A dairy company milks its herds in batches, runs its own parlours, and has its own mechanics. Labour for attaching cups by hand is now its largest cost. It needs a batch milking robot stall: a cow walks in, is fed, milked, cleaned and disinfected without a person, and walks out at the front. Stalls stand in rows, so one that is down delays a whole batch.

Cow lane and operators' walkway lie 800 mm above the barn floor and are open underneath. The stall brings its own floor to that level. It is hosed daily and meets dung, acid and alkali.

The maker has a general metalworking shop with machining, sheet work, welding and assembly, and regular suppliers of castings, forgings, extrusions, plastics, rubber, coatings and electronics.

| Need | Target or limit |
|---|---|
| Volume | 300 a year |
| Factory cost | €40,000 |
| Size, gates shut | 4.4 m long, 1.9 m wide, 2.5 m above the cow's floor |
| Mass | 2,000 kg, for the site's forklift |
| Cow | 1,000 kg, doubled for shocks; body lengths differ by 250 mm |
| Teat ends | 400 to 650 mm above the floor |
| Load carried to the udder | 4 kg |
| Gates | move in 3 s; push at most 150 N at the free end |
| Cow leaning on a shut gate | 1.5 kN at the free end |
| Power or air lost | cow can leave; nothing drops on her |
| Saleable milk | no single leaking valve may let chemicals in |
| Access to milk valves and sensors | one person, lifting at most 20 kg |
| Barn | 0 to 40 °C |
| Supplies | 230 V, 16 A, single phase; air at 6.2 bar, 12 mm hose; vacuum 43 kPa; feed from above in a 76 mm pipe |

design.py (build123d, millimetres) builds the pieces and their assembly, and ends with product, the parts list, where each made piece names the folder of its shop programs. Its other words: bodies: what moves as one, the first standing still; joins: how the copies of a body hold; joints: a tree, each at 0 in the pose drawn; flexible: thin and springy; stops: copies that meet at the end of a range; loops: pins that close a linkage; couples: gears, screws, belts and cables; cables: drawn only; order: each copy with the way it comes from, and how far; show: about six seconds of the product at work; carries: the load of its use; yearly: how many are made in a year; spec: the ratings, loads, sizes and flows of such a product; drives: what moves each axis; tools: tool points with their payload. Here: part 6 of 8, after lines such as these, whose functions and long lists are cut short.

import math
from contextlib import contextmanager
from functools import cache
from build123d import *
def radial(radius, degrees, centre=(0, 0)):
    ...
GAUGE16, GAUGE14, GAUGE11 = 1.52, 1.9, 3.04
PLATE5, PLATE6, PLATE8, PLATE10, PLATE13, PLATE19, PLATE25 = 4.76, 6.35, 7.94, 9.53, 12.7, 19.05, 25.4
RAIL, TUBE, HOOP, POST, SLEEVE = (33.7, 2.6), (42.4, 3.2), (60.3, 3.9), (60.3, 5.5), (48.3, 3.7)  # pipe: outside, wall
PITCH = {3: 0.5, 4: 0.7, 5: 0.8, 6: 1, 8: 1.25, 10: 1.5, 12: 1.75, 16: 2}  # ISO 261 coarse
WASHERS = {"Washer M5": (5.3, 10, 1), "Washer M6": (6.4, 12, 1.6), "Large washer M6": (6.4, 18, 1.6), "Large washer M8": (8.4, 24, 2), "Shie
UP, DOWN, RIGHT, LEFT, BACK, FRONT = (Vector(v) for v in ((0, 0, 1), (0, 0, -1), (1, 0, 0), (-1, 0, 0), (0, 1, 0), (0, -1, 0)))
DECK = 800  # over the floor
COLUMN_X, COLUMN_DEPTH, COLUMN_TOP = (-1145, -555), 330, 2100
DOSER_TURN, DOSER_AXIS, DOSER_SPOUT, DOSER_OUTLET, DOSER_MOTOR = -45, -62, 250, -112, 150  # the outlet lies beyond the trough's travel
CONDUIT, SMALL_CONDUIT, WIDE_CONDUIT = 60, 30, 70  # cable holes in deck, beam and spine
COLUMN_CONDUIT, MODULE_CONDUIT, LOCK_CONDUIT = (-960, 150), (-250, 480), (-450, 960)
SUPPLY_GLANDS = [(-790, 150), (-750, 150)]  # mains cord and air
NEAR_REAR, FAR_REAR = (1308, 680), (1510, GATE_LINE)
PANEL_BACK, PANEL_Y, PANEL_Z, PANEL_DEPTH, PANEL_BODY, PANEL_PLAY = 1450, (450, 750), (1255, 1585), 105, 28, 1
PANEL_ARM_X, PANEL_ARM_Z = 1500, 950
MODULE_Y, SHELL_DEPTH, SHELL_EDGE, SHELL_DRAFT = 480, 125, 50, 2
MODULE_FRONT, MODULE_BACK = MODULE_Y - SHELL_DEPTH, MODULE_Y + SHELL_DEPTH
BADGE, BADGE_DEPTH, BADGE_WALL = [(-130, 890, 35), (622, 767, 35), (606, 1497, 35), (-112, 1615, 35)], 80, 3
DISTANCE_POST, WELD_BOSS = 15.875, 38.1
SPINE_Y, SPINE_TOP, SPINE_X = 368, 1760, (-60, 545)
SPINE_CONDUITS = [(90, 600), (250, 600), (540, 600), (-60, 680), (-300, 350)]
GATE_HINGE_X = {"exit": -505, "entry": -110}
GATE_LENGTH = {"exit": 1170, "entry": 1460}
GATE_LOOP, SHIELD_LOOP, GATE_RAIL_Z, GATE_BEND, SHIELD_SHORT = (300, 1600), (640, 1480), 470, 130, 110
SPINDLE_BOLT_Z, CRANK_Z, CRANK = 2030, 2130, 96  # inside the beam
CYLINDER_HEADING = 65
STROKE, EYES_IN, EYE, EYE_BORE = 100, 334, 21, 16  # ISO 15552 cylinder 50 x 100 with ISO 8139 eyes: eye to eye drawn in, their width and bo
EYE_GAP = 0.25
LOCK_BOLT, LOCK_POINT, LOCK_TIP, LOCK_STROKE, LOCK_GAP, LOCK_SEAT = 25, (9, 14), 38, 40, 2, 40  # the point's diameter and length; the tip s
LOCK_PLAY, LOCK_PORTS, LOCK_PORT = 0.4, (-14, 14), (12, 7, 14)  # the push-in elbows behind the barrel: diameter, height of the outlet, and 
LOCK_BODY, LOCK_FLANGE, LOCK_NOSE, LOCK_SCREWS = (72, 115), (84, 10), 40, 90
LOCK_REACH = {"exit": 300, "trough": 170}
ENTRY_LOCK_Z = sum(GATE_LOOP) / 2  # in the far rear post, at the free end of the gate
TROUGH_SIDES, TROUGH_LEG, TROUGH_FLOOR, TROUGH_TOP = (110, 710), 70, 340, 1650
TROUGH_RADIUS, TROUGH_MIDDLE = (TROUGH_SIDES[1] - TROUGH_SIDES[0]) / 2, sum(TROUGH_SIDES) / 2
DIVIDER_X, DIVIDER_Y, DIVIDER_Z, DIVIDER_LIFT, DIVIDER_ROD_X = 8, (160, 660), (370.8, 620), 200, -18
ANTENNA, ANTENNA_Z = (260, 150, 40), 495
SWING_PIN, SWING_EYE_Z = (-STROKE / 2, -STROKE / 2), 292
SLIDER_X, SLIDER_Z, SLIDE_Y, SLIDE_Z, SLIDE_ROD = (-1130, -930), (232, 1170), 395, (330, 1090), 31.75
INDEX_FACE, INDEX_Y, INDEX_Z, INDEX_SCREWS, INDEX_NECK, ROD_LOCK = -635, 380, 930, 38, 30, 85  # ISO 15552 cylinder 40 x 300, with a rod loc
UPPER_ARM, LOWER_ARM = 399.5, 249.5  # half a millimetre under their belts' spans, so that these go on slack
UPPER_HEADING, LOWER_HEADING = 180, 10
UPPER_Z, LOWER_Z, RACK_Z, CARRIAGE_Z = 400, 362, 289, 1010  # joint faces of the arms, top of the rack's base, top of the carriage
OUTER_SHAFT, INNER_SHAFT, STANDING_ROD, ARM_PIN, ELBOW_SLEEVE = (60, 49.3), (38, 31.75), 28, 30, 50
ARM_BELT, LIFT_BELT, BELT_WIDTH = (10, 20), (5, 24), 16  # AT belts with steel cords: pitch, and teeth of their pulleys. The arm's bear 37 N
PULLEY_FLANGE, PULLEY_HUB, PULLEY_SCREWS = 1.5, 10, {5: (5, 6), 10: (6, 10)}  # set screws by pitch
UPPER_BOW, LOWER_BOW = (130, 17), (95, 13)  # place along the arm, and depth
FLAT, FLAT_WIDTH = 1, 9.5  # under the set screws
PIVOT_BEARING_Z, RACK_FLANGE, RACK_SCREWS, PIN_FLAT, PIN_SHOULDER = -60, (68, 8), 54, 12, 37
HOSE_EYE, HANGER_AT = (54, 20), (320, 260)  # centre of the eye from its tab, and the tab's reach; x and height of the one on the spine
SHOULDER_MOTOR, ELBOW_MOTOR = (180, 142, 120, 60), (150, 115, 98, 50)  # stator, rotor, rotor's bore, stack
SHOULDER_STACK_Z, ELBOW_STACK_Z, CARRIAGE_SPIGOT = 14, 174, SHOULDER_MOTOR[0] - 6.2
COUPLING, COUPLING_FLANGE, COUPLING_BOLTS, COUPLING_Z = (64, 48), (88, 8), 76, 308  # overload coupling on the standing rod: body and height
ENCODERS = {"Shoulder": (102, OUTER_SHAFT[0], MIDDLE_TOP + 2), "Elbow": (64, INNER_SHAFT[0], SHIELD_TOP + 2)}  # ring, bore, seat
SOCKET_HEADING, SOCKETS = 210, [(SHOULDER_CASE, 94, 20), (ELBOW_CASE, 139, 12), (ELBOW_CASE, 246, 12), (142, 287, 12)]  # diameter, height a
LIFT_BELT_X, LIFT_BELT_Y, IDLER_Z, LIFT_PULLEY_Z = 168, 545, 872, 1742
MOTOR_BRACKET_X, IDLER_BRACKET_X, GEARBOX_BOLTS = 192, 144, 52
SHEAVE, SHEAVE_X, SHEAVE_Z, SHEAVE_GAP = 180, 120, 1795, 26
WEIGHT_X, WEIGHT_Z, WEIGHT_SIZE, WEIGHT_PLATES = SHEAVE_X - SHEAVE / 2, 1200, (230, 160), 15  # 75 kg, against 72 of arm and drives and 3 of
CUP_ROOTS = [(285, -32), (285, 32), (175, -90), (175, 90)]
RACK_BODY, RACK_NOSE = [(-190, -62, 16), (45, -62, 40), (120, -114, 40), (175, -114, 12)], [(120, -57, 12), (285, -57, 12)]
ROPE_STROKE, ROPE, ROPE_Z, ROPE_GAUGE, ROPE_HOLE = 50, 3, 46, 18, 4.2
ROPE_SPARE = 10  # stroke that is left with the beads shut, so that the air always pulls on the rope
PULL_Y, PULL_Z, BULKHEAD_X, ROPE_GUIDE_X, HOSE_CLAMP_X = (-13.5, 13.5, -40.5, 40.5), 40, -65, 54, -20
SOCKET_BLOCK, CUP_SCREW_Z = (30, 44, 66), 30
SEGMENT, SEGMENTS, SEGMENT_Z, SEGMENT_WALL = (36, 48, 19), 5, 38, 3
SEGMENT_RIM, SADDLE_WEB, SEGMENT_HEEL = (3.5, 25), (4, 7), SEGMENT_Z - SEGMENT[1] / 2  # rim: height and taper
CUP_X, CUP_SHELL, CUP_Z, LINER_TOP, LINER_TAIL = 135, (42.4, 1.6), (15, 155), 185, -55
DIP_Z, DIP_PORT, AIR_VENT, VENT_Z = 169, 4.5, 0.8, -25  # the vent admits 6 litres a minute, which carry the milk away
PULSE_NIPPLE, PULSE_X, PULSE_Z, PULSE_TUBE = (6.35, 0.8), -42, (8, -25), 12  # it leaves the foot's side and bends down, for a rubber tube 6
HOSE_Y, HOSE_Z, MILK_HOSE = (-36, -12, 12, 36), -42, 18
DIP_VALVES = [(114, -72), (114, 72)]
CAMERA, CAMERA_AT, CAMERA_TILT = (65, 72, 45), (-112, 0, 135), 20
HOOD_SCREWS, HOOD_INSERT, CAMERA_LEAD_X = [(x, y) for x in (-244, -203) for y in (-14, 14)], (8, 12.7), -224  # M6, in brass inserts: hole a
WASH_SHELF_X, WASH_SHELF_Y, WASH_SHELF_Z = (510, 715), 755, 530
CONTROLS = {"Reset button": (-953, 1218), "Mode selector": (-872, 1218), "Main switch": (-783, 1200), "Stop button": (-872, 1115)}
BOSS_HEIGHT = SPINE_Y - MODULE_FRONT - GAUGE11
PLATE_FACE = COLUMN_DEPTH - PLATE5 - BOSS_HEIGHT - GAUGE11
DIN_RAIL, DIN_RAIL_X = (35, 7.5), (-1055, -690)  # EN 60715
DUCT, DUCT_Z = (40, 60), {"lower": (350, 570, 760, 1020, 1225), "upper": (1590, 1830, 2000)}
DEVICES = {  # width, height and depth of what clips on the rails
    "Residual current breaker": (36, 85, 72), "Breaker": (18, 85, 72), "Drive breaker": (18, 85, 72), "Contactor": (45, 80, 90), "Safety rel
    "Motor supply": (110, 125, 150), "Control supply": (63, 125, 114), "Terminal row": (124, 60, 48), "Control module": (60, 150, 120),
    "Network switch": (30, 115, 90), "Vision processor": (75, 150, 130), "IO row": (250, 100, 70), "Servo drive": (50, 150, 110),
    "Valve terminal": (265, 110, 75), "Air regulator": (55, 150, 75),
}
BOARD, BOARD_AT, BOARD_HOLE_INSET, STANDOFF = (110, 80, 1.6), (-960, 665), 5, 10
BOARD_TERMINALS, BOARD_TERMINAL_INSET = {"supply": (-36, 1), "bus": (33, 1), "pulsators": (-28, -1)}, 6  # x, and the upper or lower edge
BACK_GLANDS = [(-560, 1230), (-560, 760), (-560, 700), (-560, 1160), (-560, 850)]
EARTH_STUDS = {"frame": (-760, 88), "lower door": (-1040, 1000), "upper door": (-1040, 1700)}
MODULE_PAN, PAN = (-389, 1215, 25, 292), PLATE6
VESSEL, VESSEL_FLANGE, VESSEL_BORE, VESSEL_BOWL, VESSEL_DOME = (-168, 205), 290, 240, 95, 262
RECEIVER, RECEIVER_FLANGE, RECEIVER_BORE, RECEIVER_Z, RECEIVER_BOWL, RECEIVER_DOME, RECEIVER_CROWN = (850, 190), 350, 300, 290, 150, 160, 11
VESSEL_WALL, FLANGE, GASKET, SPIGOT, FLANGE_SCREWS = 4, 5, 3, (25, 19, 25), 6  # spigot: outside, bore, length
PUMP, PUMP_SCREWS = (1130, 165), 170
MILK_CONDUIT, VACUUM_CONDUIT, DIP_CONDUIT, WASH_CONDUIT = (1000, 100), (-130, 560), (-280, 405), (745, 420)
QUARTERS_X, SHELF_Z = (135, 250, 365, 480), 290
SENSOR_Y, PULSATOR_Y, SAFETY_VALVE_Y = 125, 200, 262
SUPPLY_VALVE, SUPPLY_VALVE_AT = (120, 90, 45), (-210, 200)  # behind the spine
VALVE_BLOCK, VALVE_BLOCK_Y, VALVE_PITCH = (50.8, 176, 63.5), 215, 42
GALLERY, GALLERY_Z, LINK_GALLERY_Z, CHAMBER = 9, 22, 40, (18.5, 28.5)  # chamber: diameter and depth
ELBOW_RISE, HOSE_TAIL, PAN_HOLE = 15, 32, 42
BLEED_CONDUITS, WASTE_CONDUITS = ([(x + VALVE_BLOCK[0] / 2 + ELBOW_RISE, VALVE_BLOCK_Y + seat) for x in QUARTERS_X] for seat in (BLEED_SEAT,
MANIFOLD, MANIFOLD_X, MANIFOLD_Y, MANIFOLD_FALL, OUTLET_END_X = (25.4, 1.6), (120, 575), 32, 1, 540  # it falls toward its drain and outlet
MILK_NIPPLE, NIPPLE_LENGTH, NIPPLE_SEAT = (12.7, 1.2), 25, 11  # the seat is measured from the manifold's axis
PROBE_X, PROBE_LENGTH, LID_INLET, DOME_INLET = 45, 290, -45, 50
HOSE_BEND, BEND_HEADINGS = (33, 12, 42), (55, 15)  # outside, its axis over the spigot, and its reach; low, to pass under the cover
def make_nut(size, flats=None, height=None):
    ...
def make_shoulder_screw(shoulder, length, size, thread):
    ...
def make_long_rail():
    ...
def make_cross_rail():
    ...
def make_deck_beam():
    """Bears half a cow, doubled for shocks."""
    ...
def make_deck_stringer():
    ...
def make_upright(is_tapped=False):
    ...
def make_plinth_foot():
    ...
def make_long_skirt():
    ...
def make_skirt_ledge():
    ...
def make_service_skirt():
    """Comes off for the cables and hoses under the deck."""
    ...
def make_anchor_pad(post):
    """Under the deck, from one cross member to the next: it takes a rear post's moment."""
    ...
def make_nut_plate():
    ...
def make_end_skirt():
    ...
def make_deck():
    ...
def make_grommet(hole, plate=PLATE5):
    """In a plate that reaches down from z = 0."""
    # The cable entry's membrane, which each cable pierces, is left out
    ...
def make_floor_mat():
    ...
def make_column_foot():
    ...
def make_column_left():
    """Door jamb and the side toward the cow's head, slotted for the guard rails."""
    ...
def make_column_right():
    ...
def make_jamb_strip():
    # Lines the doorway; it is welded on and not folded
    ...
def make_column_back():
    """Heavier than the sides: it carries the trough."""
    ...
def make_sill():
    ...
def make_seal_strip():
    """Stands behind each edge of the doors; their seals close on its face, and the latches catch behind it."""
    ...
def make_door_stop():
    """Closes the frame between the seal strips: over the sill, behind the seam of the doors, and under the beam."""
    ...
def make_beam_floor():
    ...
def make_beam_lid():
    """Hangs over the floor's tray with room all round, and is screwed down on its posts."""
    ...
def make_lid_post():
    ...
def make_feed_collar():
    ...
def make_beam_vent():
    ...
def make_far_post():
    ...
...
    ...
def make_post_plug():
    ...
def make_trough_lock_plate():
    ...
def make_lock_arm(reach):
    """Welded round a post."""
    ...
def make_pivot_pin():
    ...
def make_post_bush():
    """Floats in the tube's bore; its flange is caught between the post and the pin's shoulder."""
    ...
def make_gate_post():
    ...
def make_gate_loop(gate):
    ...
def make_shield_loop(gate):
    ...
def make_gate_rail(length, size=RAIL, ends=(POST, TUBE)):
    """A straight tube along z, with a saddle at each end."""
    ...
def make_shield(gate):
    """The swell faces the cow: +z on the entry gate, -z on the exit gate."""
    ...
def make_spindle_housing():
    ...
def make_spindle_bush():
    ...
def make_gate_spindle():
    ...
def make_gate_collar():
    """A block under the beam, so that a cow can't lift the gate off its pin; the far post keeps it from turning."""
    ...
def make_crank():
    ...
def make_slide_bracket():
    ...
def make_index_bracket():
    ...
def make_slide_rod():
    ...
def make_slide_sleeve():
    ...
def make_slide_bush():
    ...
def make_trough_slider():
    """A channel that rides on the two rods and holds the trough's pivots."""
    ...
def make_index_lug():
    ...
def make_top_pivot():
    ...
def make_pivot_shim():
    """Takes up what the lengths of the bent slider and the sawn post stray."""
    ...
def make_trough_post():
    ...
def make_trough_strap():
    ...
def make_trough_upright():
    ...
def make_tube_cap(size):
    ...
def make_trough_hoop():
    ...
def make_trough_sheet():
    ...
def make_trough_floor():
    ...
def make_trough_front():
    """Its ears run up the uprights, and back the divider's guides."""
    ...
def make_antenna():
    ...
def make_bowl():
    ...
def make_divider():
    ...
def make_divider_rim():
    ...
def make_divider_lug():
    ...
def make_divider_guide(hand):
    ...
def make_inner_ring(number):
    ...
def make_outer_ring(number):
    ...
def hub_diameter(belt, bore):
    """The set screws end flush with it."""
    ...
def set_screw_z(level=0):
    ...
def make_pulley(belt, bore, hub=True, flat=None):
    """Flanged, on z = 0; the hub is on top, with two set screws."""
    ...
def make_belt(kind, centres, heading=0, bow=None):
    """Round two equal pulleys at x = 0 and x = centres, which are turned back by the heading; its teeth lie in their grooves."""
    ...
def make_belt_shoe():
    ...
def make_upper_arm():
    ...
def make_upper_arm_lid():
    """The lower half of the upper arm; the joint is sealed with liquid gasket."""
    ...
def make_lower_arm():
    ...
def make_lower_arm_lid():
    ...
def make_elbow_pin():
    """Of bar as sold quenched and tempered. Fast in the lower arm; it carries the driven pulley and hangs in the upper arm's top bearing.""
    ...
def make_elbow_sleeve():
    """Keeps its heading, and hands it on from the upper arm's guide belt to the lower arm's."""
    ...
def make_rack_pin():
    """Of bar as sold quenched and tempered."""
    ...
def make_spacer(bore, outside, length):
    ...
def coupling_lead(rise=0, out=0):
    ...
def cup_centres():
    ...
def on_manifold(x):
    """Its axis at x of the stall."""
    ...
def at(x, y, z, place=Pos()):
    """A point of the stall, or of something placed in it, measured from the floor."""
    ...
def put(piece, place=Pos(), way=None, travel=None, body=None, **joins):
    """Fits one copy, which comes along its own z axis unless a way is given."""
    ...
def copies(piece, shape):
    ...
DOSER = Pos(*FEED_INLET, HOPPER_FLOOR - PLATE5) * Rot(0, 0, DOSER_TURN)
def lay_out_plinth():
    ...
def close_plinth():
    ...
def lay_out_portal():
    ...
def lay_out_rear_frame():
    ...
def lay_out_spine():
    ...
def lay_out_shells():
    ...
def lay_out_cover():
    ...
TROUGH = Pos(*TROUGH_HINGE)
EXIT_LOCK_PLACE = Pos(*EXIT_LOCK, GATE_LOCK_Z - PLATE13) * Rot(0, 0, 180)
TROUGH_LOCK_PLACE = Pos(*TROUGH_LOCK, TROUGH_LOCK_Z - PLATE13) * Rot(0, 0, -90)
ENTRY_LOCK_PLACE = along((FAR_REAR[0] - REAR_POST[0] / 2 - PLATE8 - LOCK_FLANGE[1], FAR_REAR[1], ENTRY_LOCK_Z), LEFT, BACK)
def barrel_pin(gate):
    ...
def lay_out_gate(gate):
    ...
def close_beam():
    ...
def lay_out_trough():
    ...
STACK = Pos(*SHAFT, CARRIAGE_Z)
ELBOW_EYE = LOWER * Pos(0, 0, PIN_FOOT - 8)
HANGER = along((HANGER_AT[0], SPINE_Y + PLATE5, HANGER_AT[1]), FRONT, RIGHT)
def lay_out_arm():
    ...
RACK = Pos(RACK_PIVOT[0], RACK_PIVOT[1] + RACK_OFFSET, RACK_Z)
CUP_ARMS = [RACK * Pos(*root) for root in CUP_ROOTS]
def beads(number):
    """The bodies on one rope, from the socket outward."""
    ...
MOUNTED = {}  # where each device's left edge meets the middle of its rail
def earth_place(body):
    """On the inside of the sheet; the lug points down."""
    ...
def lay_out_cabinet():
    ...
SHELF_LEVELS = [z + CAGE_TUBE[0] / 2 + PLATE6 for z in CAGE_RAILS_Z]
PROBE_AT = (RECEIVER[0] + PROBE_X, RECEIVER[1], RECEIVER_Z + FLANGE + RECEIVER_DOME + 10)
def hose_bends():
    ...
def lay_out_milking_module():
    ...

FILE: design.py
def lay_out():
    lay_out_plinth()
    put("Floor mat", glue="Deck-1")
    lay_out_spine()
    lay_out_arm()
    lay_out_shells()
    lay_out_portal()
    lay_out_trough()
    lay_out_milking_module()
    lay_out_rear_frame()
    for gate in GATE_HINGE_X:
        lay_out_gate(gate)
    close_beam()
    lay_out_cabinet()
    close_plinth()
    lay_out_cover()


def thread(is_male, size, point, way, length, pitch):
    return {"male": is_male, "d": size, "pitch": pitch or PITCH[size], "from": list(Vector(point)), "to": list(Vector(point) + way * length)}


def male(size, point, way, length, pitch=None):
    return [thread(True, size, point, way, length, pitch)]


def female(size, points, way, depth, pitch=None):
    return [thread(False, size, point, way, depth, pitch) for point in points]


def set_screw_threads(belt, bore):
    size, length = PULLEY_SCREWS[belt[0]]
    return [thread(False, size, way * (hub_diameter(belt, bore) / 2) + UP * set_screw_z(), -way, length - FLAT, None) for way in (RIGHT, BACK)]


def encoder_threads(joint):
    return [thread(False, 4, way * (ENCODERS[joint][1] / 2 + 7) + UP * 14, -way, 7, None) for way in (LEFT, BACK)]


def joint(name, kind, on, point, axis, span=None, moves=None, **more):
    return {"name": name, "type": kind, "on": on, "moves": moves or name, "at": point, "axis": [round(v, 5) for v in axis], **({"range": list(span)} if span else {}), **more}


def unlocked(name):
    return {f"{name} lock": LOCK_STROKE}


def swing_joints(name, on, rear, z, heading, stroke=STROKE):
    """The barrel turns on its pin, and the rod slides in it."""
    return [joint(f"{name} barrel", "hinge", on, at(*rear, z), UP), joint(f"{name} rod", "slide", f"{name} barrel", at(*rear, z), (*radial(1, heading), 0), (-stroke, 0), after=unlocked(name))]


def bead_joints(number, arm):
    """The beads hang loose on the slack rope, so that a cup follows its teat. Without a teat, they rock down on their heels as the rope is paid out."""
    names, side = beads(number), math.copysign(SEGMENT[0] / 2, CUP_ROOTS[number - 1][1])
    edges = [(side, SEGMENT_Z, UP), *[(0, SEGMENT_HEEL, BACK)] * SEGMENTS]
    return [joint(name, "hinge", on, at(k * SEGMENT[2], y, z, arm), axis, slack=True, after={f"rope {number}": ROPE_STROKE, **ARM_OUT}) for k, (on, name, (y, z, axis)) in enumerate(zip(["rack", *names], names, edges))]


def drive(name, by, rated, peak, speed, **more):
    return {"joint": name, "by": by, "rated": rated, "peak": peak, "speed": speed, **more}


ARM_OUT = {"shoulder": -64, "elbow": 15}  # under the cow; in its bay the rack rises only to the jetters
CUPS = range(1, len(CUP_ROOTS) + 1)
lay_out()


# Leads and tubes that share a way are drawn as one bundle, and hose clips are left off

BLACK, GREY, ORANGE, BLUE, HOSE_GREEN, WHITE = "black rubber", "grey rubber", "#e8641b plastic", "#2a62c8 plastic", "#17735f plastic", "white plastic"
EARTH, DIP_GREEN = "#a9c42a plastic", "#19a55a plastic"
TRUNK_X, DUCT_LINE = -1112, PLATE_FACE - DUCT[1] / 2
CABLES = []


def cable(diameter, finish, *runs):
    """Each run is a body, its corners and, if they are not the stall's, their place. From run to run the cable hangs free."""
    through = []
    for body, corners, *place in runs:
        points = [Vector(at(*corner, *place)) for corner in corners]
        legs = [b - a for a, b in zip(points, points[1:])]
        stops = [(points[0], legs[0])]
        for k, (corner, a, b) in enumerate(zip(points[1:], legs, legs[1:])):
            room = min(a.length * (0.95 if k == 0 else 0.49), b.length * (0.95 if k == len(legs) - 2 else 0.49))
            reach = min(6 * diameter * math.tan(math.radians(a.get_angle(b)) / 2), room)
            stops += [(corner - a.normalized() * reach, a), (corner + b.normalized() * reach, b)] if reach > 0.5 else []
        through += [[body, [round(v, 1) for v in point], [round(v, 3) for v in way.normalized()]] for point, way in stops + [(points[-1], legs[-1])]]
    CABLES.append({"d": diameter, "finish": finish, "through": through})


def into_duct(x, y, z, duct, lane):
    """From a terminal that faces the door, along a duct to the trunk at the cabinet's left wall."""
    return [(x, y, z), (x, y - 45, z), (x, y - 45, duct), (x, DUCT_LINE, duct), (DIN_RAIL_X[0] - 20, DUCT_LINE, duct), (TRUNK_X, DUCT_LINE - 3 * lane, duct)]


def terminal(device, side, way=0, lane=0):
    """Side is 1 for the upper row of terminals and -1 for the lower."""
    (x, z), (width, height, depth) = MOUNTED[device], DEVICES[device.rpartition("-")[0]]
    duct = min((d for ducts in DUCT_Z.values() for d in ducts if side * (d - z) > 0), key=lambda d: abs(d - z))
    return into_duct(x + width * (way + 0.5) / max(1, int(width // 12)), PLATE_FACE - 0.7 * depth, z + side * (height / 2 - 7), duct, lane)


def board_terminal(use, lane):
    dx, side = BOARD_TERMINALS[use]
    return into_duct(BOARD_AT[0] + dx, PLATE_FACE - STANDOFF - 12, BOARD_AT[1] + side * (BOARD[1] / 2 - BOARD_TERMINAL_INSET), DUCT_Z["lower"][2 if side > 0 else 1], lane)


def wire(start, end, diameter=5, finish=GREY):
    same_duct = start[-1][2] == end[-1][2]
    cable(diameter, finish, ("frame", start[:4] + end[3::-1] if same_duct else start + end[::-1]))


def in_conduit(centre, lane, diameter=42):
    return radial(diameter / 2, 30 * lane, centre) if lane < 12 else radial(7, 120 * lane, centre)


def under_deck(start, lane, end):
    """Down the trunk, through the deck and along under it."""
    here, depth = in_conduit(COLUMN_CONDUIT, lane), -130 - 6 * lane
    return [*start, (*start[-1][:2], 170), (*here, 100), (*here, depth), (*end, depth)]


def into_module(start, lane, height):
    end = in_conduit(MODULE_CONDUIT, lane)
    return [*under_deck(start, lane, end), (*end, height)]


def wire_cabinet():
    # Each breaker, contactor and starter is fed at its upper terminals and feeds on from its lower ones; coils and inputs have terminals of their own
    for way, (breaker, load) in enumerate((("Breaker-1", "Motor supply-1"), ("Breaker-2", "Control supply-1"), ("Breaker-3", "Pump starter-1"))):
        wire(terminal("Residual current breaker-1", -1, way, way), terminal(breaker, 1, 0, way), 7)
        wire(terminal(breaker, -1, 0, 3), terminal(load, 1, 0, 3), 7)
    wire(terminal("IO row-1", -1, 3, 15), terminal("Pump starter-1", 1, 2, 15))
    wire(terminal("Safety relay-1", -1, 2, 16), terminal("Air regulator-1", 1, 2, 16))
    wire(terminal("Breaker-1", -1, 0, 17), terminal("Motor supply-2", 1, 0, 17), 7)
    for n in (1, 2):
        wire(terminal(f"Motor supply-{n}", -1, 0, 27 + 3 * n), terminal("Contactor-1", 1, 0, 27 + 3 * n), 9, ORANGE)
        wire(terminal("Safety relay-1", -1, 0, 8 + n), terminal(f"Contactor-{n}", 1, 2, 8 + n))
    wire(terminal("Contactor-1", -1, 0, 6), terminal("Contactor-2", 1, 0, 6), 12, ORANGE)
    wire(terminal("Safety relay-1", -1, 2, 20), terminal("IO row-1", 1, 6, 20), finish=BLUE)
    wire(terminal("Control supply-1", -1, 3, 12), terminal("Breaker-4", 1, 0, 12), 6, BLUE)
    wire(terminal("Breaker-4", -1), terminal("Terminal row-3", 1), 6, BLUE)
    for way, load in enumerate(("Control module-1", "Control module-2", "Network switch-1", "Vision processor-1", "IO row-1", "Valve terminal-1"), 1):
        wire(terminal("Terminal row-3", -1, way, way), terminal(load, 1, 0, way), finish=BLUE)
    wire(terminal("Terminal row-3", 1, 8, 14), terminal("Safety relay-1", 1, 0, 14), finish=BLUE)
    wire(terminal("Terminal row-3", -1, 9, 7), board_terminal("supply", 7), finish=BLUE)
    for node in ("Control module-1", "Control module-2", "Vision processor-1", "IO row-1"):
        wire(terminal("Network switch-1", 1, 1, 8), terminal(node, 1, 3, 8), finish=HOSE_GREEN)
    wire(terminal("IO row-1", -1, 1, 9), board_terminal("bus", 9))
    wire(terminal("IO row-1", -1, 2, 10), terminal("Valve terminal-1", 1, 2, 10))
    for n in (1, 2, 3):
        wire(terminal("Contactor-2", -1, 0, 10 + n), terminal(f"Drive breaker-{n}", 1, 0, 10 + n), 9, ORANGE)
        wire(terminal(f"Drive breaker-{n}", -1), terminal(f"Servo drive-{n}", 1), 9, ORANGE)
        wire(terminal("Terminal row-3", 1, 3 + n, 20 + n), terminal(f"Servo drive-{n}", 1, 1, 20 + n), finish=BLUE)
        wire(terminal("Safety relay-1", -1, 1, 23 + n), terminal(f"Servo drive-{n}", 1, 2, 23 + n))
        wire(terminal("Control module-1", 1, 1, 13 + n), terminal(f"Servo drive-{n}", 1, 3, 13 + n), finish=HOSE_GREEN)
    wire(terminal("Air regulator-1", 1), terminal("Valve terminal-1", 1, 18), 8, BLUE)
    on_door = lambda control, dx: ("lower door", [(CONTROLS[control][0] + dx, y, CONTROLS[control][1] + 13) for y in (47, 80)] + [(-1030, 80, CONTROLS[control][1] + 13)])
    for control, dx, size, end in (("Main switch", -5, 8, terminal("Terminal row-1", 1, 1, 17)), ("Main switch", 5, 8, terminal("Residual current breaker-1", 1, 0, 18)), ("Stop button", 5, 6, terminal("Safety relay-1", 1, 1, 19)), ("Reset button", 5, 5, terminal("Safety relay-1", 1, 2, 20)), ("Mode selector", 5, 5, terminal("IO row-1", -1, 4, 21))):
        cable(size, GREY, on_door(control, dx), ("frame", [(*end[-1][:2], 1150), *end[::-1]]))
    for (x, y), size, finish, end in zip(SUPPLY_GLANDS, (10, 12), (BLACK, BLUE), (terminal("Terminal row-1", 1, 0, 12), terminal("Air regulator-1", -1, 0, 13))):
        cable(size, finish, ("frame", [*end, (*end[-1][:2], 170), (x, y, 130), (x, y, size / 2 - DECK), (x, 1200, size / 2 - DECK)]))
    for way, body in enumerate(EARTH_STUDS, 2):
        end = terminal("Terminal row-1", 1, way, 22 + way)
        cable(4, EARTH, (body, [(20, 0, 4.5), (45, 0, 4.5), (55, 0, 40)], earth_place(body)), ("frame", [(*end[-1][:2], EARTH_STUDS[body][1] + (60 if body == "frame" else -120)), *end[::-1]]))


def wire_stall():
    for lane, gate in enumerate(GATE_HINGE_X):
        start, hole = terminal("Valve terminal-1", 1, 4 + lane, 22 + lane), in_conduit(COLUMN_CONDUIT, 8 + 2 * lane)
        barrel = Pos(*barrel_pin(gate), CRANK_Z + PLATE10 + EYE / 2) * Rot(0, 0, CYLINDER_HEADING)
        cable(10, BLUE, ("frame", [*start, (*start[-1][:2], 1960), (*hole, 2020), (*hole, 2150), (-700, 330, 2150), (*radial(-60, CYLINDER_HEADING - 70, barrel_pin(gate)), 2150)]), (f"{gate} barrel", [(44, 60, 0), (44, 32.5, 0)], barrel))
    start, hole = terminal("Valve terminal-1", 1, 6, 27), in_conduit(COLUMN_CONDUIT, 4)
    port = lambda place, out=0, rise=0: tuple((place * Pos(LOCK_PORTS[0], LOCK_PORT[2] + out, rise - LOCK_BODY[1] - LOCK_PORT[1])).position)
    cable(8, BLUE, ("frame", [*start, (*start[-1][:2], 1960), (*hole, 2020), (*hole, 2170), (-700, 330, 2170), (LOCK_CONDUIT[0], 830, 2170), (*LOCK_CONDUIT, 2170), (*LOCK_CONDUIT, port(EXIT_LOCK_PLACE)[2]), port(EXIT_LOCK_PLACE, 50), port(EXIT_LOCK_PLACE)]))
    cable(8, BLUE, ("frame", [*under_deck(terminal("Valve terminal-1", -1, 7, 13), 13, FAR_REAR), (*FAR_REAR, ENTRY_LOCK_Z - 300), port(ENTRY_LOCK_PLACE, 100), port(ENTRY_LOCK_PLACE)]))
    through = lambda start, gland: [*start[:2], (start[1][0], 150, start[1][2]), (gland[0], 150, gland[1]), (gland[0], COLUMN_DEPTH + 40, gland[1])]
    doser = [tuple((DOSER * Pos(DOSER_MOTOR - 25, y, DOSER_AXIS)).position) for y in (70, 26)]
    cable(8, GREY, ("frame", [*through(terminal("IO row-1", -1, 19), BACK_GLANDS[0])[:-1], (BACK_GLANDS[0][0], doser[0][1], BACK_GLANDS[0][1]), *doser]))
    cable(12, BLUE, ("frame", through(terminal("Valve terminal-1", 1, 16), BACK_GLANDS[1])), ("trough", [(60, 200, 260), (-18, 300, 260), (DIVIDER_ROD_X, TROUGH_MIDDLE - 11, 260)], TROUGH))
    swing = TROUGH * Pos(SWING_PIN[0], SWING_PIN[1] + EYES_IN + STROKE, SWING_EYE_Z) * Rot(0, 0, -90)
    cable(10, BLUE, ("trough", [(60, 200, 260), (40, 235, 260)], TROUGH), ("trough barrel", [(44, 60, 0), (44, 32.5, 0)], swing))
    start = through(terminal("Valve terminal-1", 1, 14), BACK_GLANDS[4])
    cable(12, BLUE, ("frame", [*start, *[(INDEX_FACE - ROD_LOCK - 16, INDEX_Y, z) for z in (start[-1][2], INDEX_Z - 27)]]))
    cable(8, BLUE, ("frame", through(terminal("Valve terminal-1", 1, 15), BACK_GLANDS[3])), ("trough slider", [port(TROUGH_LOCK_PLACE, *way) for way in ((65, 90), (65, 0), (0, 0))]))
    cable(8, GREY, ("frame", through(terminal("IO row-1", -1, 17), BACK_GLANDS[2])), ("trough", [(45, 200, ANTENNA_Z), (45, TROUGH_MIDDLE - ANTENNA[0] / 2, ANTENNA_Z)], TROUGH))
    # The feed hose is a stretch spiral: it falls at 30 degrees or more wherever the trough stands
    cable(50, GREY, ("frame", [(0, DOSER_SPOUT, DOSER_OUTLET - dz) for dz in (0, 15)], DOSER), ("trough", [(70, 185, 960), (-110, 230, 760)], TROUGH))
    x, y = NEAR_REAR
    cable(8, GREY, ("frame", [*under_deck(terminal("Network switch-1", 1, 0, 11), 11, NEAR_REAR), (x, y, PANEL_ARM_Z), (PANEL_ARM_X, y, PANEL_ARM_Z), (PANEL_ARM_X, y, PANEL_Z[0] + 80), (PANEL_BACK + PANEL_DEPTH - PANEL_BODY, y, PANEL_Z[0] + 80)]))


def wire_arm():
    sides = [SHEAVE_X + side * SHEAVE / 2 for side in (1, -1)]
    cable(5, "steel", ("carriage", [(sides[0], MODULE_Y, CARRIAGE_Z + dz) for dz in (36, 60)]), ("frame", [(sides[0], MODULE_Y, SHEAVE_Z - 1), (sides[0], MODULE_Y, SHEAVE_Z)]), ("frame", [(SHEAVE_X + dx, MODULE_Y, SHEAVE_Z + SHEAVE / 2) for dx in (0.5, -0.5)]),
          ("frame", [(sides[1], MODULE_Y, SHEAVE_Z), (sides[1], MODULE_Y, SHEAVE_Z - 1)]), ("counterweight", [(sides[1], MODULE_Y, WEIGHT_Z + WEIGHT_PLATES * PLATE19 + dz) for dz in (60, 36)]))
    riser = lambda start, lane, top: [*into_module(start, lane, 680), (16 * lane, 407, 760), (16 * lane, 407, top)]
    for lane, ((diameter, z, size), drive_number) in enumerate(zip(SOCKETS, (2, 2, 3, 3))):
        is_motor = lane % 2 == 0
        start = terminal(f"Servo drive-{drive_number}", -1, 0 if is_motor else 3, lane)
        plug = [(*radial(diameter / 2 + out, SOCKET_HEADING), z) for out in ((50, 26) if size == 12 else (70, 50))]
        plug = plug if size == 12 else [(plug[0][0] - 60, *plug[0][1:]), *plug]
        cable((11, 6, 8, 6)[lane], ORANGE if is_motor else HOSE_GREEN, ("frame", riser(start, lane, 1330)), ("carriage", plug, STACK))
    switch = [*into_module(terminal("IO row-1", -1, 12, 14), 14, 680), (80, 407, 760), (80, 407, 1380)]
    cable(4, GREY, ("frame", switch), ("carriage", [coupling_lead(14, 80), coupling_lead(14), coupling_lead()], STACK * Pos(0, 0, COUPLING_Z)))
    # Inside the drive stack, the leads of each socket go on to its winding, or round the encoder's ring to the reader
    socket = lambda diameter, z: (*radial(diameter / 2 - 5, SOCKET_HEADING), z)
    for (diameter, z, size), (stator, rotor, _, stack), seat in zip(SOCKETS[::2], (SHOULDER_MOTOR, ELBOW_MOTOR), (SHOULDER_STACK_Z, ELBOW_STACK_Z)):
        coil, contact = radial((stator + rotor) / 4, SOCKET_HEADING), z + size / 4
        cable(4, ORANGE, ("carriage", [socket(diameter, contact), (*coil, contact), (*coil, seat + stack + 8)], STACK))
    for (diameter, z, _), (ring, _, seat) in zip(SOCKETS[1::2], ENCODERS.values()):
        way = [(*radial(ring / 2 + 18, heading), z) for heading in range(SOCKET_HEADING, 300, 40)]
        cable(3, HOSE_GREEN, ("carriage", [socket(diameter, z), *way, (ring / 2 + 8, -30, seat + 5), (ring / 2 + 8, -17.5, seat + 5)], STACK))
    motor = (MOTOR_BRACKET_X + PLATE10 + 142, LIFT_BELT_Y, LIFT_PULLEY_Z + 44)
    cable(9, ORANGE, ("frame", [*riser(terminal("Servo drive-1", -1, 0, 4), 4, 1930), (motor[0], 420, 1930), (*motor[:2], 1880), motor]))


def through_eyes(spread, heading, gap):
    """From the rack: the eye under the elbow, the eye on the spine, and up the spine to a hole in it."""
    dx, dz = radial(spread, heading)
    eye = lambda body, place, *reaches: (body, [(dx, HOSE_EYE[1] + y, dz - HOSE_EYE[0]) for y in reaches], place)
    below = (HANGER * Pos(dx, HOSE_EYE[1] + 50, dz - HOSE_EYE[0])).position
    return [eye("lower arm", ELBOW_EYE, 20, -20), eye("frame", HANGER, -20, 20)], [tuple(below), (below.X - 30, 402 + dz / 2, 385), (gap[0], 402 + dz / 2, 490), (gap[0], 402 + dz / 2, gap[1])]


def pipe_rack():
    for k, (n, arm, (root, y), pull) in enumerate(zip(CUPS, CUP_ARMS, CUP_ROOTS, PULL_Y)):
        rank = sorted(CUP_ROOTS, key=lambda r: r[1]).index((root, y))
        out, line, quarter = math.copysign(1, y), HOSE_Y[rank], QUARTERS_X[rank]
        # One rope, doubled, runs through the socket and every segment; its bight lies in the saddle, and both ends are swaged in the terminal
        near, far = (-ROPE_GAUGE / 2, ROPE_GAUGE / 2)
        swaged = lambda dy, order: (f"rope {n}", [(x + ROPE_SPARE, pull + dy / 6, PULL_Z) for x in (-12, -10)][::order], RACK)
        guided = lambda dy, order: ("rack", [(ROPE_GUIDE_X - 4, pull + dy / 6, PULL_Z), (ROPE_GUIDE_X + 14, pull + dy / 6, PULL_Z), (root - SOCKET_BLOCK[0] - 10, y + dy, ROPE_Z), (root - 2, y + dy, ROPE_Z)][::order], RACK)
        threaded = lambda dy, order: [(bead, [((j + 1) * SEGMENT[2] + dx, dy, ROPE_Z) for dx in (-SEGMENT_WALL, 0)][::order], arm) for j, bead in enumerate(beads(n)[:-1])][::order]
        web = SEGMENTS * SEGMENT[2] + SADDLE_WEB[1]
        bight = (f"cup {n}", [(web - 3, near, ROPE_Z), (web + far, near, ROPE_Z), (web + far, far, ROPE_Z), (web - 3, far, ROPE_Z)], arm)
        cable(ROPE, ORANGE, swaged(near, 1), guided(near, 1), *threaded(near, 1), bight, *threaded(far, -1), guided(far, -1), swaged(far, -1))
        clamped = lambda z, low: ("rack", [(root + 20, y / 2 + line / 2, low), (120, line, low), (40, line, z), (HOSE_CLAMP_X - 40, line, z)], RACK)
        cable(MILK_HOSE, BLACK, (f"cup {n}", [(CUP_X, 0, LINER_TAIL - dz) for dz in (0, 10)], arm), clamped(HOSE_Z, -140))
        gap = radial(15, 90 * rank, SPINE_CONDUITS[0])
        eyes, riser = through_eyes(13, 45 + 90 * rank, gap)
        cable(MILK_HOSE, HOSE_GREEN, ("rack", [(HOSE_CLAMP_X - dx, line, HOSE_Z) for dx in (40, 60)], RACK), *eyes,
              ("frame", [*riser, (gap[0], 290, gap[1]), (quarter, 190, 640 - 12 * rank), (quarter, SENSOR_Y, 560), (quarter, SENSOR_Y, SHELF_Z + 165)]))
        gap = radial(20, 30 * rank, SPINE_CONDUITS[1])
        eyes, riser = through_eyes(20, 90 * rank, gap)
        _, (start, *onward), _ = clamped(HOSE_Z - 22, -120)
        joined = tuple(Vector(start) + (Vector(onward[0]) - Vector(start)) * 0.3)  # the 8 mm line is plugged into the short rubber tube
        cable(PULSE_TUBE, BLACK, (f"cup {n}", [(CUP_X + PULSE_X, 0, PULSE_Z[1] - dz) for dz in (0, 20)], arm), ("rack", [start, joined], RACK))
        cable(8, BLACK, ("rack", [joined, *onward], RACK), *eyes,
              ("frame", [*riser, (gap[0], 320, gap[1]), (quarter, PULSATOR_Y + 9, 560), (quarter, PULSATOR_Y + 9, SHELF_Z + 175)]))
        valve = (DIP_VALVES[0][0] + 44, out * (DIP_VALVES[1][1] + (9 if root == RACK_BODY[-1][0] else -9)), -PLATE10 - 28)
        cable(5, DIP_GREEN, (f"cup {n}", [(CUP_X - 42, 0, DIP_Z), (CUP_X - 60, 0, DIP_Z), (CUP_X - 30, out * 25, 100), (CUP_X - 25, out * 25, 0), (CUP_X - 20, out * 16, -60)], arm), ("rack", [(valve[0] + 25, *valve[1:]), valve], RACK))
        gap, outlet = radial(20, 130 + 25 * rank, SPINE_CONDUITS[1]), SHELF_Z + 120
        eyes, riser = through_eyes(24.5, 22 + 90 * rank, gap)
        cable(6, DIP_GREEN, ("rack", [(x, *valve[1:]) for x in (DIP_VALVES[0][0] - 44, HOSE_CLAMP_X - 40)], RACK), *eyes,
              ("frame", [*riser, (gap[0], 335, gap[1]), (quarter + 65, 300, 520), (quarter + 65, SAFETY_VALVE_Y, outlet), (quarter + 38, SAFETY_VALVE_Y, outlet)]))
        jetter, riser = cup_centres()[k], radial(16, 90 * rank, WASH_CONDUIT)
        cable(10, WHITE, ("frame", [(*riser, -300), (*riser, 600), (*jetter, 600), (*jetter, WASH_SHELF_Z + 22)]))
    for size, finish, heading, lane, start, end in ((7, BLACK, 68, 5, terminal("Vision processor-1", 1, 5, 5), [CAMERA_AT, (-208, 0, 108), (CAMERA_LEAD_X, 0, 30), (CAMERA_LEAD_X, 0, -40)]), (8, BLUE, 248, 6, terminal("Valve terminal-1", -1, 8, 6), [(-130, 0, PULL_Z - 7), (-130, 0, -50)])):
        eyes, riser = through_eyes(24, heading, (170, 535 + 12 * (lane - 5)))
        cable(size, finish, ("rack", end, RACK), *eyes, ("frame", [*riser, (-150, *riser[-1][1:]), *into_module(start, lane, riser[-1][2])[::-1]]))

def pipe_module():
    spigot = lambda level, height: level + FLANGE + height + SPIGOT[2]
    outlet = lambda level, depth: level + FLANGE - depth - SPIGOT[2]
    on = lambda place, *point: tuple((place * Pos(*point)).position)
    gallery, lid = PAN + GALLERY_Z, spigot(RECEIVER_Z, RECEIVER_DOME)
    front, rear = VALVE_BLOCK_Y - VALVE_BLOCK[1] / 2 - HOSE_TAIL, VALVE_BLOCK_Y + VALVE_BLOCK[1] / 2 + ELBOW_RISE
    dip, sleeve_end = SPINE_CONDUITS[4], (80, SAFETY_VALVE_Y, SHELF_Z + 120)
    for k, (x, bleed, waste) in enumerate(zip(QUARTERS_X, BLEED_CONDUITS, WASTE_CONDUITS)):
        cable(16, WHITE, ("frame", [(*bleed, gallery - HOSE_TAIL), (*bleed, -200)]))
        cable(16, WHITE, ("frame", [(*waste, PAN + LINK_GALLERY_Z - HOSE_TAIL), (*waste, -300)]))
        gap, riser = radial(22, 30 * k, SPINE_CONDUITS[3]), radial(22, 30 * k, VACUUM_CONDUIT)
        cable(8, WHITE, ("frame", [(x, PULSATOR_Y - 9, SHELF_Z + 175), (x, PULSATOR_Y - 9, 590 + 12 * k), (gap[0], 300, gap[1]), (gap[0], 440, gap[1]), (*riser, 640), (*riser, -300)]))
        (dx, dz), inlet = radial(5, 90 * k), SHELF_Z + 60
        start = Vector(sleeve_end) + (dx, 0, dz)
        cable(6, DIP_GREEN, ("frame", [tuple(start), (start.X, 305, start.Z), (x + 65, 305, inlet), (x + 65, SAFETY_VALVE_Y, inlet), (x + 38, SAFETY_VALVE_Y, inlet)]))
        cable(16, WHITE, ("frame", [(x, SENSOR_Y, SHELF_Z - 20), (x, SENSOR_Y, 228), (x, rear + 22, 228), (x, rear, 110), (x, rear, gallery + HOSE_TAIL)]))
        nipple = on(on_manifold(x), 0, NIPPLE_SEAT + NIPPLE_LENGTH, 0)
        cable(16, WHITE, ("frame", [(x, front + 1, gallery), (x, front, gallery)]), ("frame", [nipple, (nipple[0], nipple[1] - 1, nipple[2])]))
    hose = lambda finish, *corners: cable(28, finish, ("frame", corners))
    first, second = ([on(bend, HOSE_BEND[2] + out, 0, HOSE_BEND[1]) for out in (0, reach)] for bend, reach in zip(hose_bends(), (60, 22)))
    hose(WHITE, on(on_manifold(MANIFOLD_X[1]), 0, 0, 0), on(on_manifold(665), 0, 0, 0), (615, 120, 400), (700, 160, 565), (RECEIVER[0] + LID_INLET, RECEIVER[1], 565), (RECEIVER[0] + LID_INLET, RECEIVER[1], lid))
    hose(HOSE_GREEN, (*RECEIVER, lid), (*RECEIVER, 595), (560, 280, 645), (150, 280, 700), *second[::-1])
    hose(HOSE_GREEN, *first, (SPINE_CONDUITS[3][0], 335, SPINE_CONDUITS[3][1]), (SPINE_CONDUITS[3][0], 440, SPINE_CONDUITS[3][1]), (*VACUUM_CONDUIT, 640), (*VACUUM_CONDUIT, -300))
    hose(WHITE, (*VESSEL, outlet(SHELF_LEVELS[1], VESSEL_BOWL)), (*VESSEL, spigot(SHELF_LEVELS[0], VESSEL_BOWL)))
    hose(WHITE, (*VESSEL, outlet(SHELF_LEVELS[0], VESSEL_BOWL)), (*VESSEL, -300))
    hose(BLACK, (*RECEIVER, outlet(RECEIVER_Z, RECEIVER_BOWL)), (*RECEIVER, PAN + 62), (PUMP[0] - 120, PUMP[1], PAN + 62), (PUMP[0] - 90, PUMP[1], PAN + 62))
    hose(HOSE_GREEN, (PUMP[0], PUMP[1] - 85, PAN + 85), (PUMP[0], 20, PAN + 85), (1020, 35, 220), (MILK_CONDUIT[0] - 10, MILK_CONDUIT[1], 130), (MILK_CONDUIT[0] - 10, MILK_CONDUIT[1], -300))
    (x, z), y, reach = SUPPLY_VALVE_AT, SPINE_Y + PLATE5 + SUPPLY_VALVE[2] / 2, SUPPLY_VALVE[1] / 2 + 20
    cable(22, HOSE_GREEN, ("frame", [(*DIP_CONDUIT, -300), (*DIP_CONDUIT, 40), (x - 28, y, z - reach - 35), (x - 28, y, z - reach)]))
    cable(22, HOSE_GREEN, ("frame", [(x - 20, y, z + reach), (x - 20, y, z + reach + 40), (dip[0], 490, dip[1]), (dip[0], 70, dip[1]), (-60, 50, dip[1]), (sleeve_end[0], 70, sleeve_end[2]), sleeve_end]))
    cable(12, BLUE, ("frame", [*into_module(terminal("Valve terminal-1", -1, 18, 11), 11, 400), (x + 35, y, 400), (x + 35, y, z + reach)]))
    gap, pilot = SPINE_CONDUITS[2], SHELF_Z + 200
    cable(10, WHITE, ("frame", [*under_deck(terminal("Valve terminal-1", -1, 15, 12), 12, WASH_CONDUIT), (*WASH_CONDUIT, 660), (gap[0], 440, gap[1]), (gap[0], SAFETY_VALVE_Y, gap[1]), (gap[0], SAFETY_VALVE_Y, pilot), (QUARTERS_X[0], SAFETY_VALVE_Y, pilot)]))
    pump_way, probe_way = ((MILK_CONDUIT[0] + 18, MILK_CONDUIT[1] + dy) for dy in (-5, 6))
    cable(9, BLACK, ("frame", [*under_deck(terminal("Pump starter-1", -1, 0, 10), 10, pump_way), (*pump_way, 60), (1085, 40, 120), (PUMP[0], PUMP[1] - 75, 150), (PUMP[0], PUMP[1] - 75, PAN + 190)]))
    cable(5, GREY, ("frame", [*under_deck(terminal("IO row-1", -1, 10, 13), 13, probe_way), (*probe_way, 150), (1062, 100, 240), (1062, 120, 400), (950, 170, 535), (*PROBE_AT[:2], 535), (*PROBE_AT[:2], PROBE_AT[2] + 42)]))
    for lane, start, size, finish, y, z in ((7, terminal("IO row-1", -1, 8, 7), 9, GREY, SENSOR_Y + 28, SHELF_Z + 80), (8, board_terminal("pulsators", 8), 9, GREY, PULSATOR_Y + 30, SHELF_Z + 120), (9, terminal("Valve terminal-1", -1, 12, 9), 12, BLUE, VALVE_BLOCK_Y, 205)):
        gap = radial(20, 40 * lane - 60, SPINE_CONDUITS[1])
        cable(size, finish, ("frame", [*into_module(start, lane, 640), (gap[0], 420, gap[1] + 20), (gap[0], 385, gap[1]), (gap[0], 325, gap[1]), (75, 325, 480), (75, 325 if z < SHELF_Z else y, z), (75, y, z) if z < SHELF_Z else (100, y, z), (QUARTERS_X[-1], y, z)]))


for lay_cables in (wire_cabinet, wire_stall, wire_arm, pipe_rack, pipe_module):
    lay_cables()


if __name__ == "__main__":
    assembly = Compound(children=[
        *copies("Long rail", make_long_rail()),  # Long rail
        *copies("Cross rail", make_cross_rail()),  # Cross rail
        *copies("Deck beam", make_deck_beam()),  # Deck beam
        *copies("Deck stringer", make_deck_stringer()),  # Deck stringer
        *copies("Upright", make_upright()),  # Upright
        *copies("Service upright", make_upright(is_tapped=True)),  # Service upright
        *copies("Plinth foot", make_plinth_foot()),  # Plinth foot
        *copies("Long skirt", make_long_skirt()),  # Long skirt
        *copies("Skirt ledge", make_skirt_ledge()),  # Skirt ledge
        *copies("Service skirt", make_service_skirt()),  # Service skirt
        *copies("End skirt", make_end_skirt()),  # End skirt
        *copies("Deck", make_deck()),  # Deck
        *copies("Near anchor pad", make_anchor_pad(NEAR_REAR)),  # Near anchor pad
        *copies("Far anchor pad", make_anchor_pad(FAR_REAR)),  # Far anchor pad
        *copies("Nut plate", make_nut_plate()),  # Nut plate
        *copies("Grommet 30", make_grommet(SMALL_CONDUIT)),  # Grommet 30
        *copies("Grommet 60", make_grommet(CONDUIT)),  # Grommet 60
        *copies("Cable entry", make_grommet(CONDUIT)),  # Cable entry
        *copies("Grommet 70", make_grommet(WIDE_CONDUIT)),  # Grommet 70
        *copies("Beam grommet", make_grommet(CONDUIT, GAUGE11)),  # Beam grommet
        *copies("Floor mat", make_floor_mat()),  # Floor mat
        *copies("Column foot", make_column_foot()),  # Column foot
        *copies("Column left", make_column_left()),  # Column left
        *copies("Column right", make_column_right()),  # Column right
        *copies("Jamb strip", make_jamb_strip()),  # Jamb strip
        *copies("Column back", make_column_back()),  # Column back
        *copies("Sill", make_sill()),  # Sill
        *copies("Seal strip", make_seal_strip()),  # Seal strip
        *copies("Door stop", make_door_stop()),  # Door stop
        *copies("Beam floor", make_beam_floor()),  # Beam floor
        *copies("Beam lid", make_beam_lid()),  # Beam lid
        *copies("Lid post", make_lid_post()),  # Lid post
        *copies("Beam vent", make_beam_vent()),  # Beam vent
        *copies("Far post", make_far_post()),  # Far post
        *copies("Far foot", make_far_foot()),  # Far foot
        *copies("Hopper", make_hopper()),  # Hopper
        *copies("Hopper floor", make_hopper_floor()),  # Hopper floor
        *copies("Feed inlet", make_feed_inlet()),  # Feed inlet
        *copies("Feed collar", make_feed_collar()),  # Feed collar
        *copies("Feed doser", make_feed_doser()),  # Feed doser
        *copies("Guard rail", make_guard_rail()),  # Guard rail
        *copies("Guard post", make_guard_post()),  # Guard post
        *copies("Guard bar", make_guard_bar()),  # Guard bar
        *copies("Guard sheet", make_guard_sheet()),  # Guard sheet
        *copies("Guard foot", make_guard_foot()),  # Guard foot
        *copies("Rear hoop", make_rear_hoop()),  # Rear hoop
        *copies("Near rear post", make_near_rear_post()),  # Near rear post
        *copies("Far rear post", make_far_rear_post()),  # Far rear post
        *copies("Rear foot", make_rear_foot()),  # Rear foot
        *copies("Post cap", make_post_cap()),  # Post cap
        *copies("Rump bar", make_rump_bar()),  # Rump bar
        *copies("Dung pan", make_dung_pan()),  # Dung pan
        *copies("Pan gusset", make_pan_gusset()),  # Pan gusset
        *copies("Panel arm", make_panel_arm()),  # Panel arm
        *copies("Panel housing", make_panel_housing()),  # Panel housing
        *copies("Touch panel", make_touch_panel()),  # Touch panel
        *copies("Operator shell", make_operator_shell()),  # Operator shell
        *copies("Cow shell", make_cow_shell()),  # Cow shell
        *copies("Wash hood", make_wash_hood()),  # Wash hood
        *copies("Front bulge", make_front_bulge()),  # Front bulge
        *copies("Front hoop", make_front_hoop()),  # Front hoop
        *copies("Tower cap", make_tower_cap()),  # Tower cap
        *copies("Badge panel", make_badge_panel()),  # Badge panel
        *copies("Spine", make_spine()),  # Spine
        *copies("Buttress", make_buttress()),  # Buttress
        *copies("Buttress foot", make_buttress_foot()),  # Buttress foot
        *copies("Tower ledge", make_tower_ledge()),  # Tower ledge
        *copies("Shell boss", make_boss(WELD_BOSS, BOSS_HEIGHT)),  # Shell boss
        *copies("Shell post", make_distance_post(MODULE_BACK - GAUGE11 - SPINE_Y - PLATE5)),  # Shell post
        *copies("Badge post", make_distance_post(BADGE_DEPTH - BADGE_WALL)),  # Badge post
        *copies("Service cover", make_service_cover()),  # Service cover
        *copies("Cover handle", make_cover_handle()),  # Cover handle
        *copies("Washer M5", make_spacer(*WASHERS["Washer M5"])),  # Washer M5
        *copies("Washer M6", make_spacer(*WASHERS["Washer M6"])),  # Washer M6
        *copies("Large washer M6", make_spacer(*WASHERS["Large washer M6"])),  # Large washer M6
        *copies("Shield washer", make_spacer(*WASHERS["Shield washer"])),  # Shield washer
        *copies("Large washer M8", make_spacer(*WASHERS["Large washer M8"])),  # Large washer M8
        *copies("Cover grip", make_cover_grip()),  # Cover grip
        *copies("Cover shoe", make_cover_shoe()),  # Cover shoe
        *copies("Cover pin", make_cover_pin()),  # Cover pin
        *copies("Cover keeper", make_cover_keeper()),  # Cover keeper
        *copies("Swing barrel", make_swing_barrel()),  # Swing barrel
        *copies("Swing rod", make_swing_rod()),  # Swing rod
        *copies("Index barrel", make_index_barrel()),  # Index barrel
        *copies("Index rod", make_index_rod()),  # Index rod
        *copies("Index nut", make_nut(12, 18, 6)),  # Index nut
        *copies("Divider barrel", make_round_barrel(20, DIVIDER_LIFT)),  # Divider barrel
        *copies("Divider rod", make_round_rod(20, DIVIDER_LIFT)),  # Divider rod
        *copies("Nose nut", make_nut(22, 27, 8)),  # Nose nut
        *copies("Eye screw", make_shoulder_screw(EYE_BORE, EYE + 2 * EYE_GAP, 12, 18)),  # Eye screw
        *copies("Beam boss", make_cylinder_boss(CRANK_Z + PLATE10 - COLUMN_TOP - GAUGE11 - PLATE6)),  # Beam boss
        *copies("Slider boss", make_cylinder_boss(SWING_EYE_Z - EYE / 2 - EYE_GAP - SLIDER_Z[0])),  # Slider boss
        *copies("Trough boss", make_cylinder_boss(TROUGH_FLOOR - PLATE6 - SWING_EYE_Z - EYE / 2 - EYE_GAP)),  # Trough boss
        *copies("Boss pad", make_boss_pad()),  # Boss pad
        *copies("Lock barrel", make_lock_barrel()),  # Lock barrel
        *copies("Lock bolt", make_lock_bolt()),  # Lock bolt
        *copies("Gate lock plate", make_gate_lock_plate()),  # Gate lock plate
        *copies("Trough lock plate", make_trough_lock_plate()),  # Trough lock plate
        *copies("Lock arm", make_lock_arm(LOCK_REACH["trough"])),  # Lock arm
        *copies("Exit lock arm", make_lock_arm(LOCK_REACH["exit"])),  # Exit lock arm
        *copies("Lock seat", make_lock_seat()),  # Lock seat
        *copies("Lock pad", make_lock_pad()),  # Lock pad
        *copies("Gate keeper", make_gate_keeper()),  # Gate keeper
        *copies("Keeper lug", make_keeper_lug()),  # Keeper lug
        *copies("Stop lug", make_stop_lug()),  # Stop lug
        *copies("Gate stop", make_gate_stop()),  # Gate stop
        *copies("Post plug", make_post_plug()),  # Post plug
        *copies("Gate collar", make_gate_collar()),  # Gate collar
        *copies("Pivot pin", make_pivot_pin()),  # Pivot pin
        *copies("Post bush", make_post_bush()),  # Post bush
        *copies("Gate post", make_gate_post()),  # Gate post
        *copies("Exit loop", make_gate_loop("exit")),  # Exit loop
        *copies("Exit shield loop", make_shield_loop("exit")),  # Exit shield loop
        *copies("Exit rail", make_gate_rail(GATE_LENGTH["exit"])),  # Exit rail
        *copies("Exit shield", make_shield("exit")),  # Exit shield
        *copies("Entry loop", make_gate_loop("entry")),  # Entry loop
        *copies("Entry shield loop", make_shield_loop("entry")),  # Entry shield loop
        *copies("Entry rail", make_gate_rail(GATE_LENGTH["entry"])),  # Entry rail
        *copies("Entry shield", make_shield("entry")),  # Entry shield
        *copies("Gate link", make_gate_rail(SHIELD_SHORT, ends=(RAIL, TUBE))),  # Gate link
        *copies("Spindle housing", make_spindle_housing()),  # Spindle housing
        *copies("Spindle bush", make_spindle_bush()),  # Spindle bush
        *copies("Gate spindle", make_gate_spindle()),  # Gate spindle
        *copies("Crank", make_crank()),  # Crank
        *copies("Slide bracket", make_slide_bracket()),  # Slide bracket
        *copies("Index bracket", make_index_bracket()),  # Index bracket
        *copies("Slide rod", make_slide_rod()),  # Slide rod
        *copies("Slide sleeve", make_slide_sleeve()),  # Slide sleeve
        *copies("Slide bush", make_slide_bush()),  # Slide bush
        *copies("Trough slider", make_trough_slider()),  # Trough slider
        *copies("Index lug", make_index_lug()),  # Index lug
        *copies("Top pivot", make_top_pivot()),  # Top pivot
        *copies("Pivot shim", make_pivot_shim()),  # Pivot shim
        *copies("Trough post", make_trough_post()),  # Trough post
        *copies("Trough strap", make_trough_strap()),  # Trough strap
        *copies("Trough upright", make_trough_upright()),  # Trough upright
        *copies("Upright cap", make_tube_cap(TUBE)),  # Upright cap
        *copies("Trough tie", make_gate_rail(2 * TROUGH_RADIUS, ends=(TUBE, TUBE))),  # Trough tie
        *copies("Trough hoop", make_trough_hoop()),  # Trough hoop
        *copies("Trough sheet", make_trough_sheet()),  # Trough sheet
        *copies("Trough floor", make_trough_floor()),  # Trough floor
        *copies("Trough front", make_trough_front()),  # Trough front
        *copies("Antenna", make_antenna()),  # Antenna
        *copies("Bowl", make_bowl()),  # Bowl
        *copies("Divider", make_divider()),  # Divider
        *copies("Divider lug", make_divider_lug()),  # Divider lug
        *copies("Divider rim", make_divider_rim()),  # Divider rim
        *copies("Near divider guide", make_divider_guide(-1)),  # Near divider guide
        *copies("Far divider guide", make_divider_guide(1)),  # Far divider guide
        *copies("Bearing 3206 inner", make_inner_ring(3206)),  # Bearing 3206 inner
        *copies("Bearing 3206 outer", make_outer_ring(3206)),  # Bearing 3206 outer
        *copies("Bearing 6006 inner", make_inner_ring(6006)),  # Bearing 6006 inner
        *copies("Bearing 6006 outer", make_outer_ring(6006)),  # Bearing 6006 outer
        *copies("Bearing 6806 inner", make_inner_ring(6806)),  # Bearing 6806 inner
        *copies("Bearing 6806 outer", make_outer_ring(6806)),  # Bearing 6806 outer
        *copies("Bearing 6808 inner", make_inner_ring(6808)),  # Bearing 6808 inner
        *copies("Bearing 6808 outer", make_outer_ring(6808)),  # Bearing 6808 outer
        *copies("Bearing 6908 inner", make_inner_ring(6908)),  # Bearing 6908 inner
        *copies("Bearing 6908 outer", make_outer_ring(6908)),  # Bearing 6908 outer
        *copies("Bearing 6910 inner", make_inner_ring(6910)),  # Bearing 6910 inner
        *copies("Bearing 6910 outer", make_outer_ring(6910)),  # Bearing 6910 outer
        *copies("Bearing 6912 inner", make_inner_ring(6912)),  # Bearing 6912 inner
        *copies("Bearing 6912 outer", make_outer_ring(6912)),  # Bearing 6912 outer
        *copies("Sleeve pulley", make_pulley(ARM_BELT, ELBOW_SLEEVE)),  # Sleeve pulley
        *copies("Standing pulley", make_pulley(ARM_BELT, STANDING_ROD)),  # Standing pulley
        *copies("Elbow pulley", make_pulley(ARM_BELT, ARM_PIN)),  # Elbow pulley
        *copies("Shaft pulley", make_pulley(ARM_BELT, INNER_SHAFT[0])),  # Shaft pulley
        *copies("Lift pulley", make_pulley(LIFT_BELT, 14)),  # Lift pulley
        *copies("Rack pulley", make_pulley(ARM_BELT, ARM_PIN, hub=False, flat=PIN_FLAT)),  # Rack pulley
        *copies("Lift idler", make_pulley(LIFT_BELT, 12.05, hub=False)),  # Lift idler
        *copies("Lower guide belt", make_belt(ARM_BELT, LOWER_ARM, LOWER_HEADING, LOWER_BOW)),  # Lower guide belt
        *copies("Belt shoe", make_belt_shoe()),  # Belt shoe
        *copies("Upper guide belt", make_belt(ARM_BELT, UPPER_ARM, UPPER_HEADING, UPPER_BOW)),  # Upper guide belt
        *copies("Elbow belt", make_belt(ARM_BELT, UPPER_ARM, UPPER_HEADING, UPPER_BOW)),  # Elbow belt
        *copies("Lift belt", make_belt(LIFT_BELT, LIFT_PULLEY_Z - IDLER_Z)),  # Lift belt
        *copies("Upper arm", make_upper_arm()),  # Upper arm
        *copies("Upper arm lid", make_upper_arm_lid()),  # Upper arm lid
        *copies("Lower arm", make_lower_arm()),  # Lower arm
        *copies("Lower arm lid", make_lower_arm_lid()),  # Lower arm lid
        *copies("Elbow pin", make_elbow_pin()),  # Elbow pin
        *copies("Elbow sleeve", make_elbow_sleeve()),  # Elbow sleeve
        *copies("Rack pin", make_rack_pin()),  # Rack pin
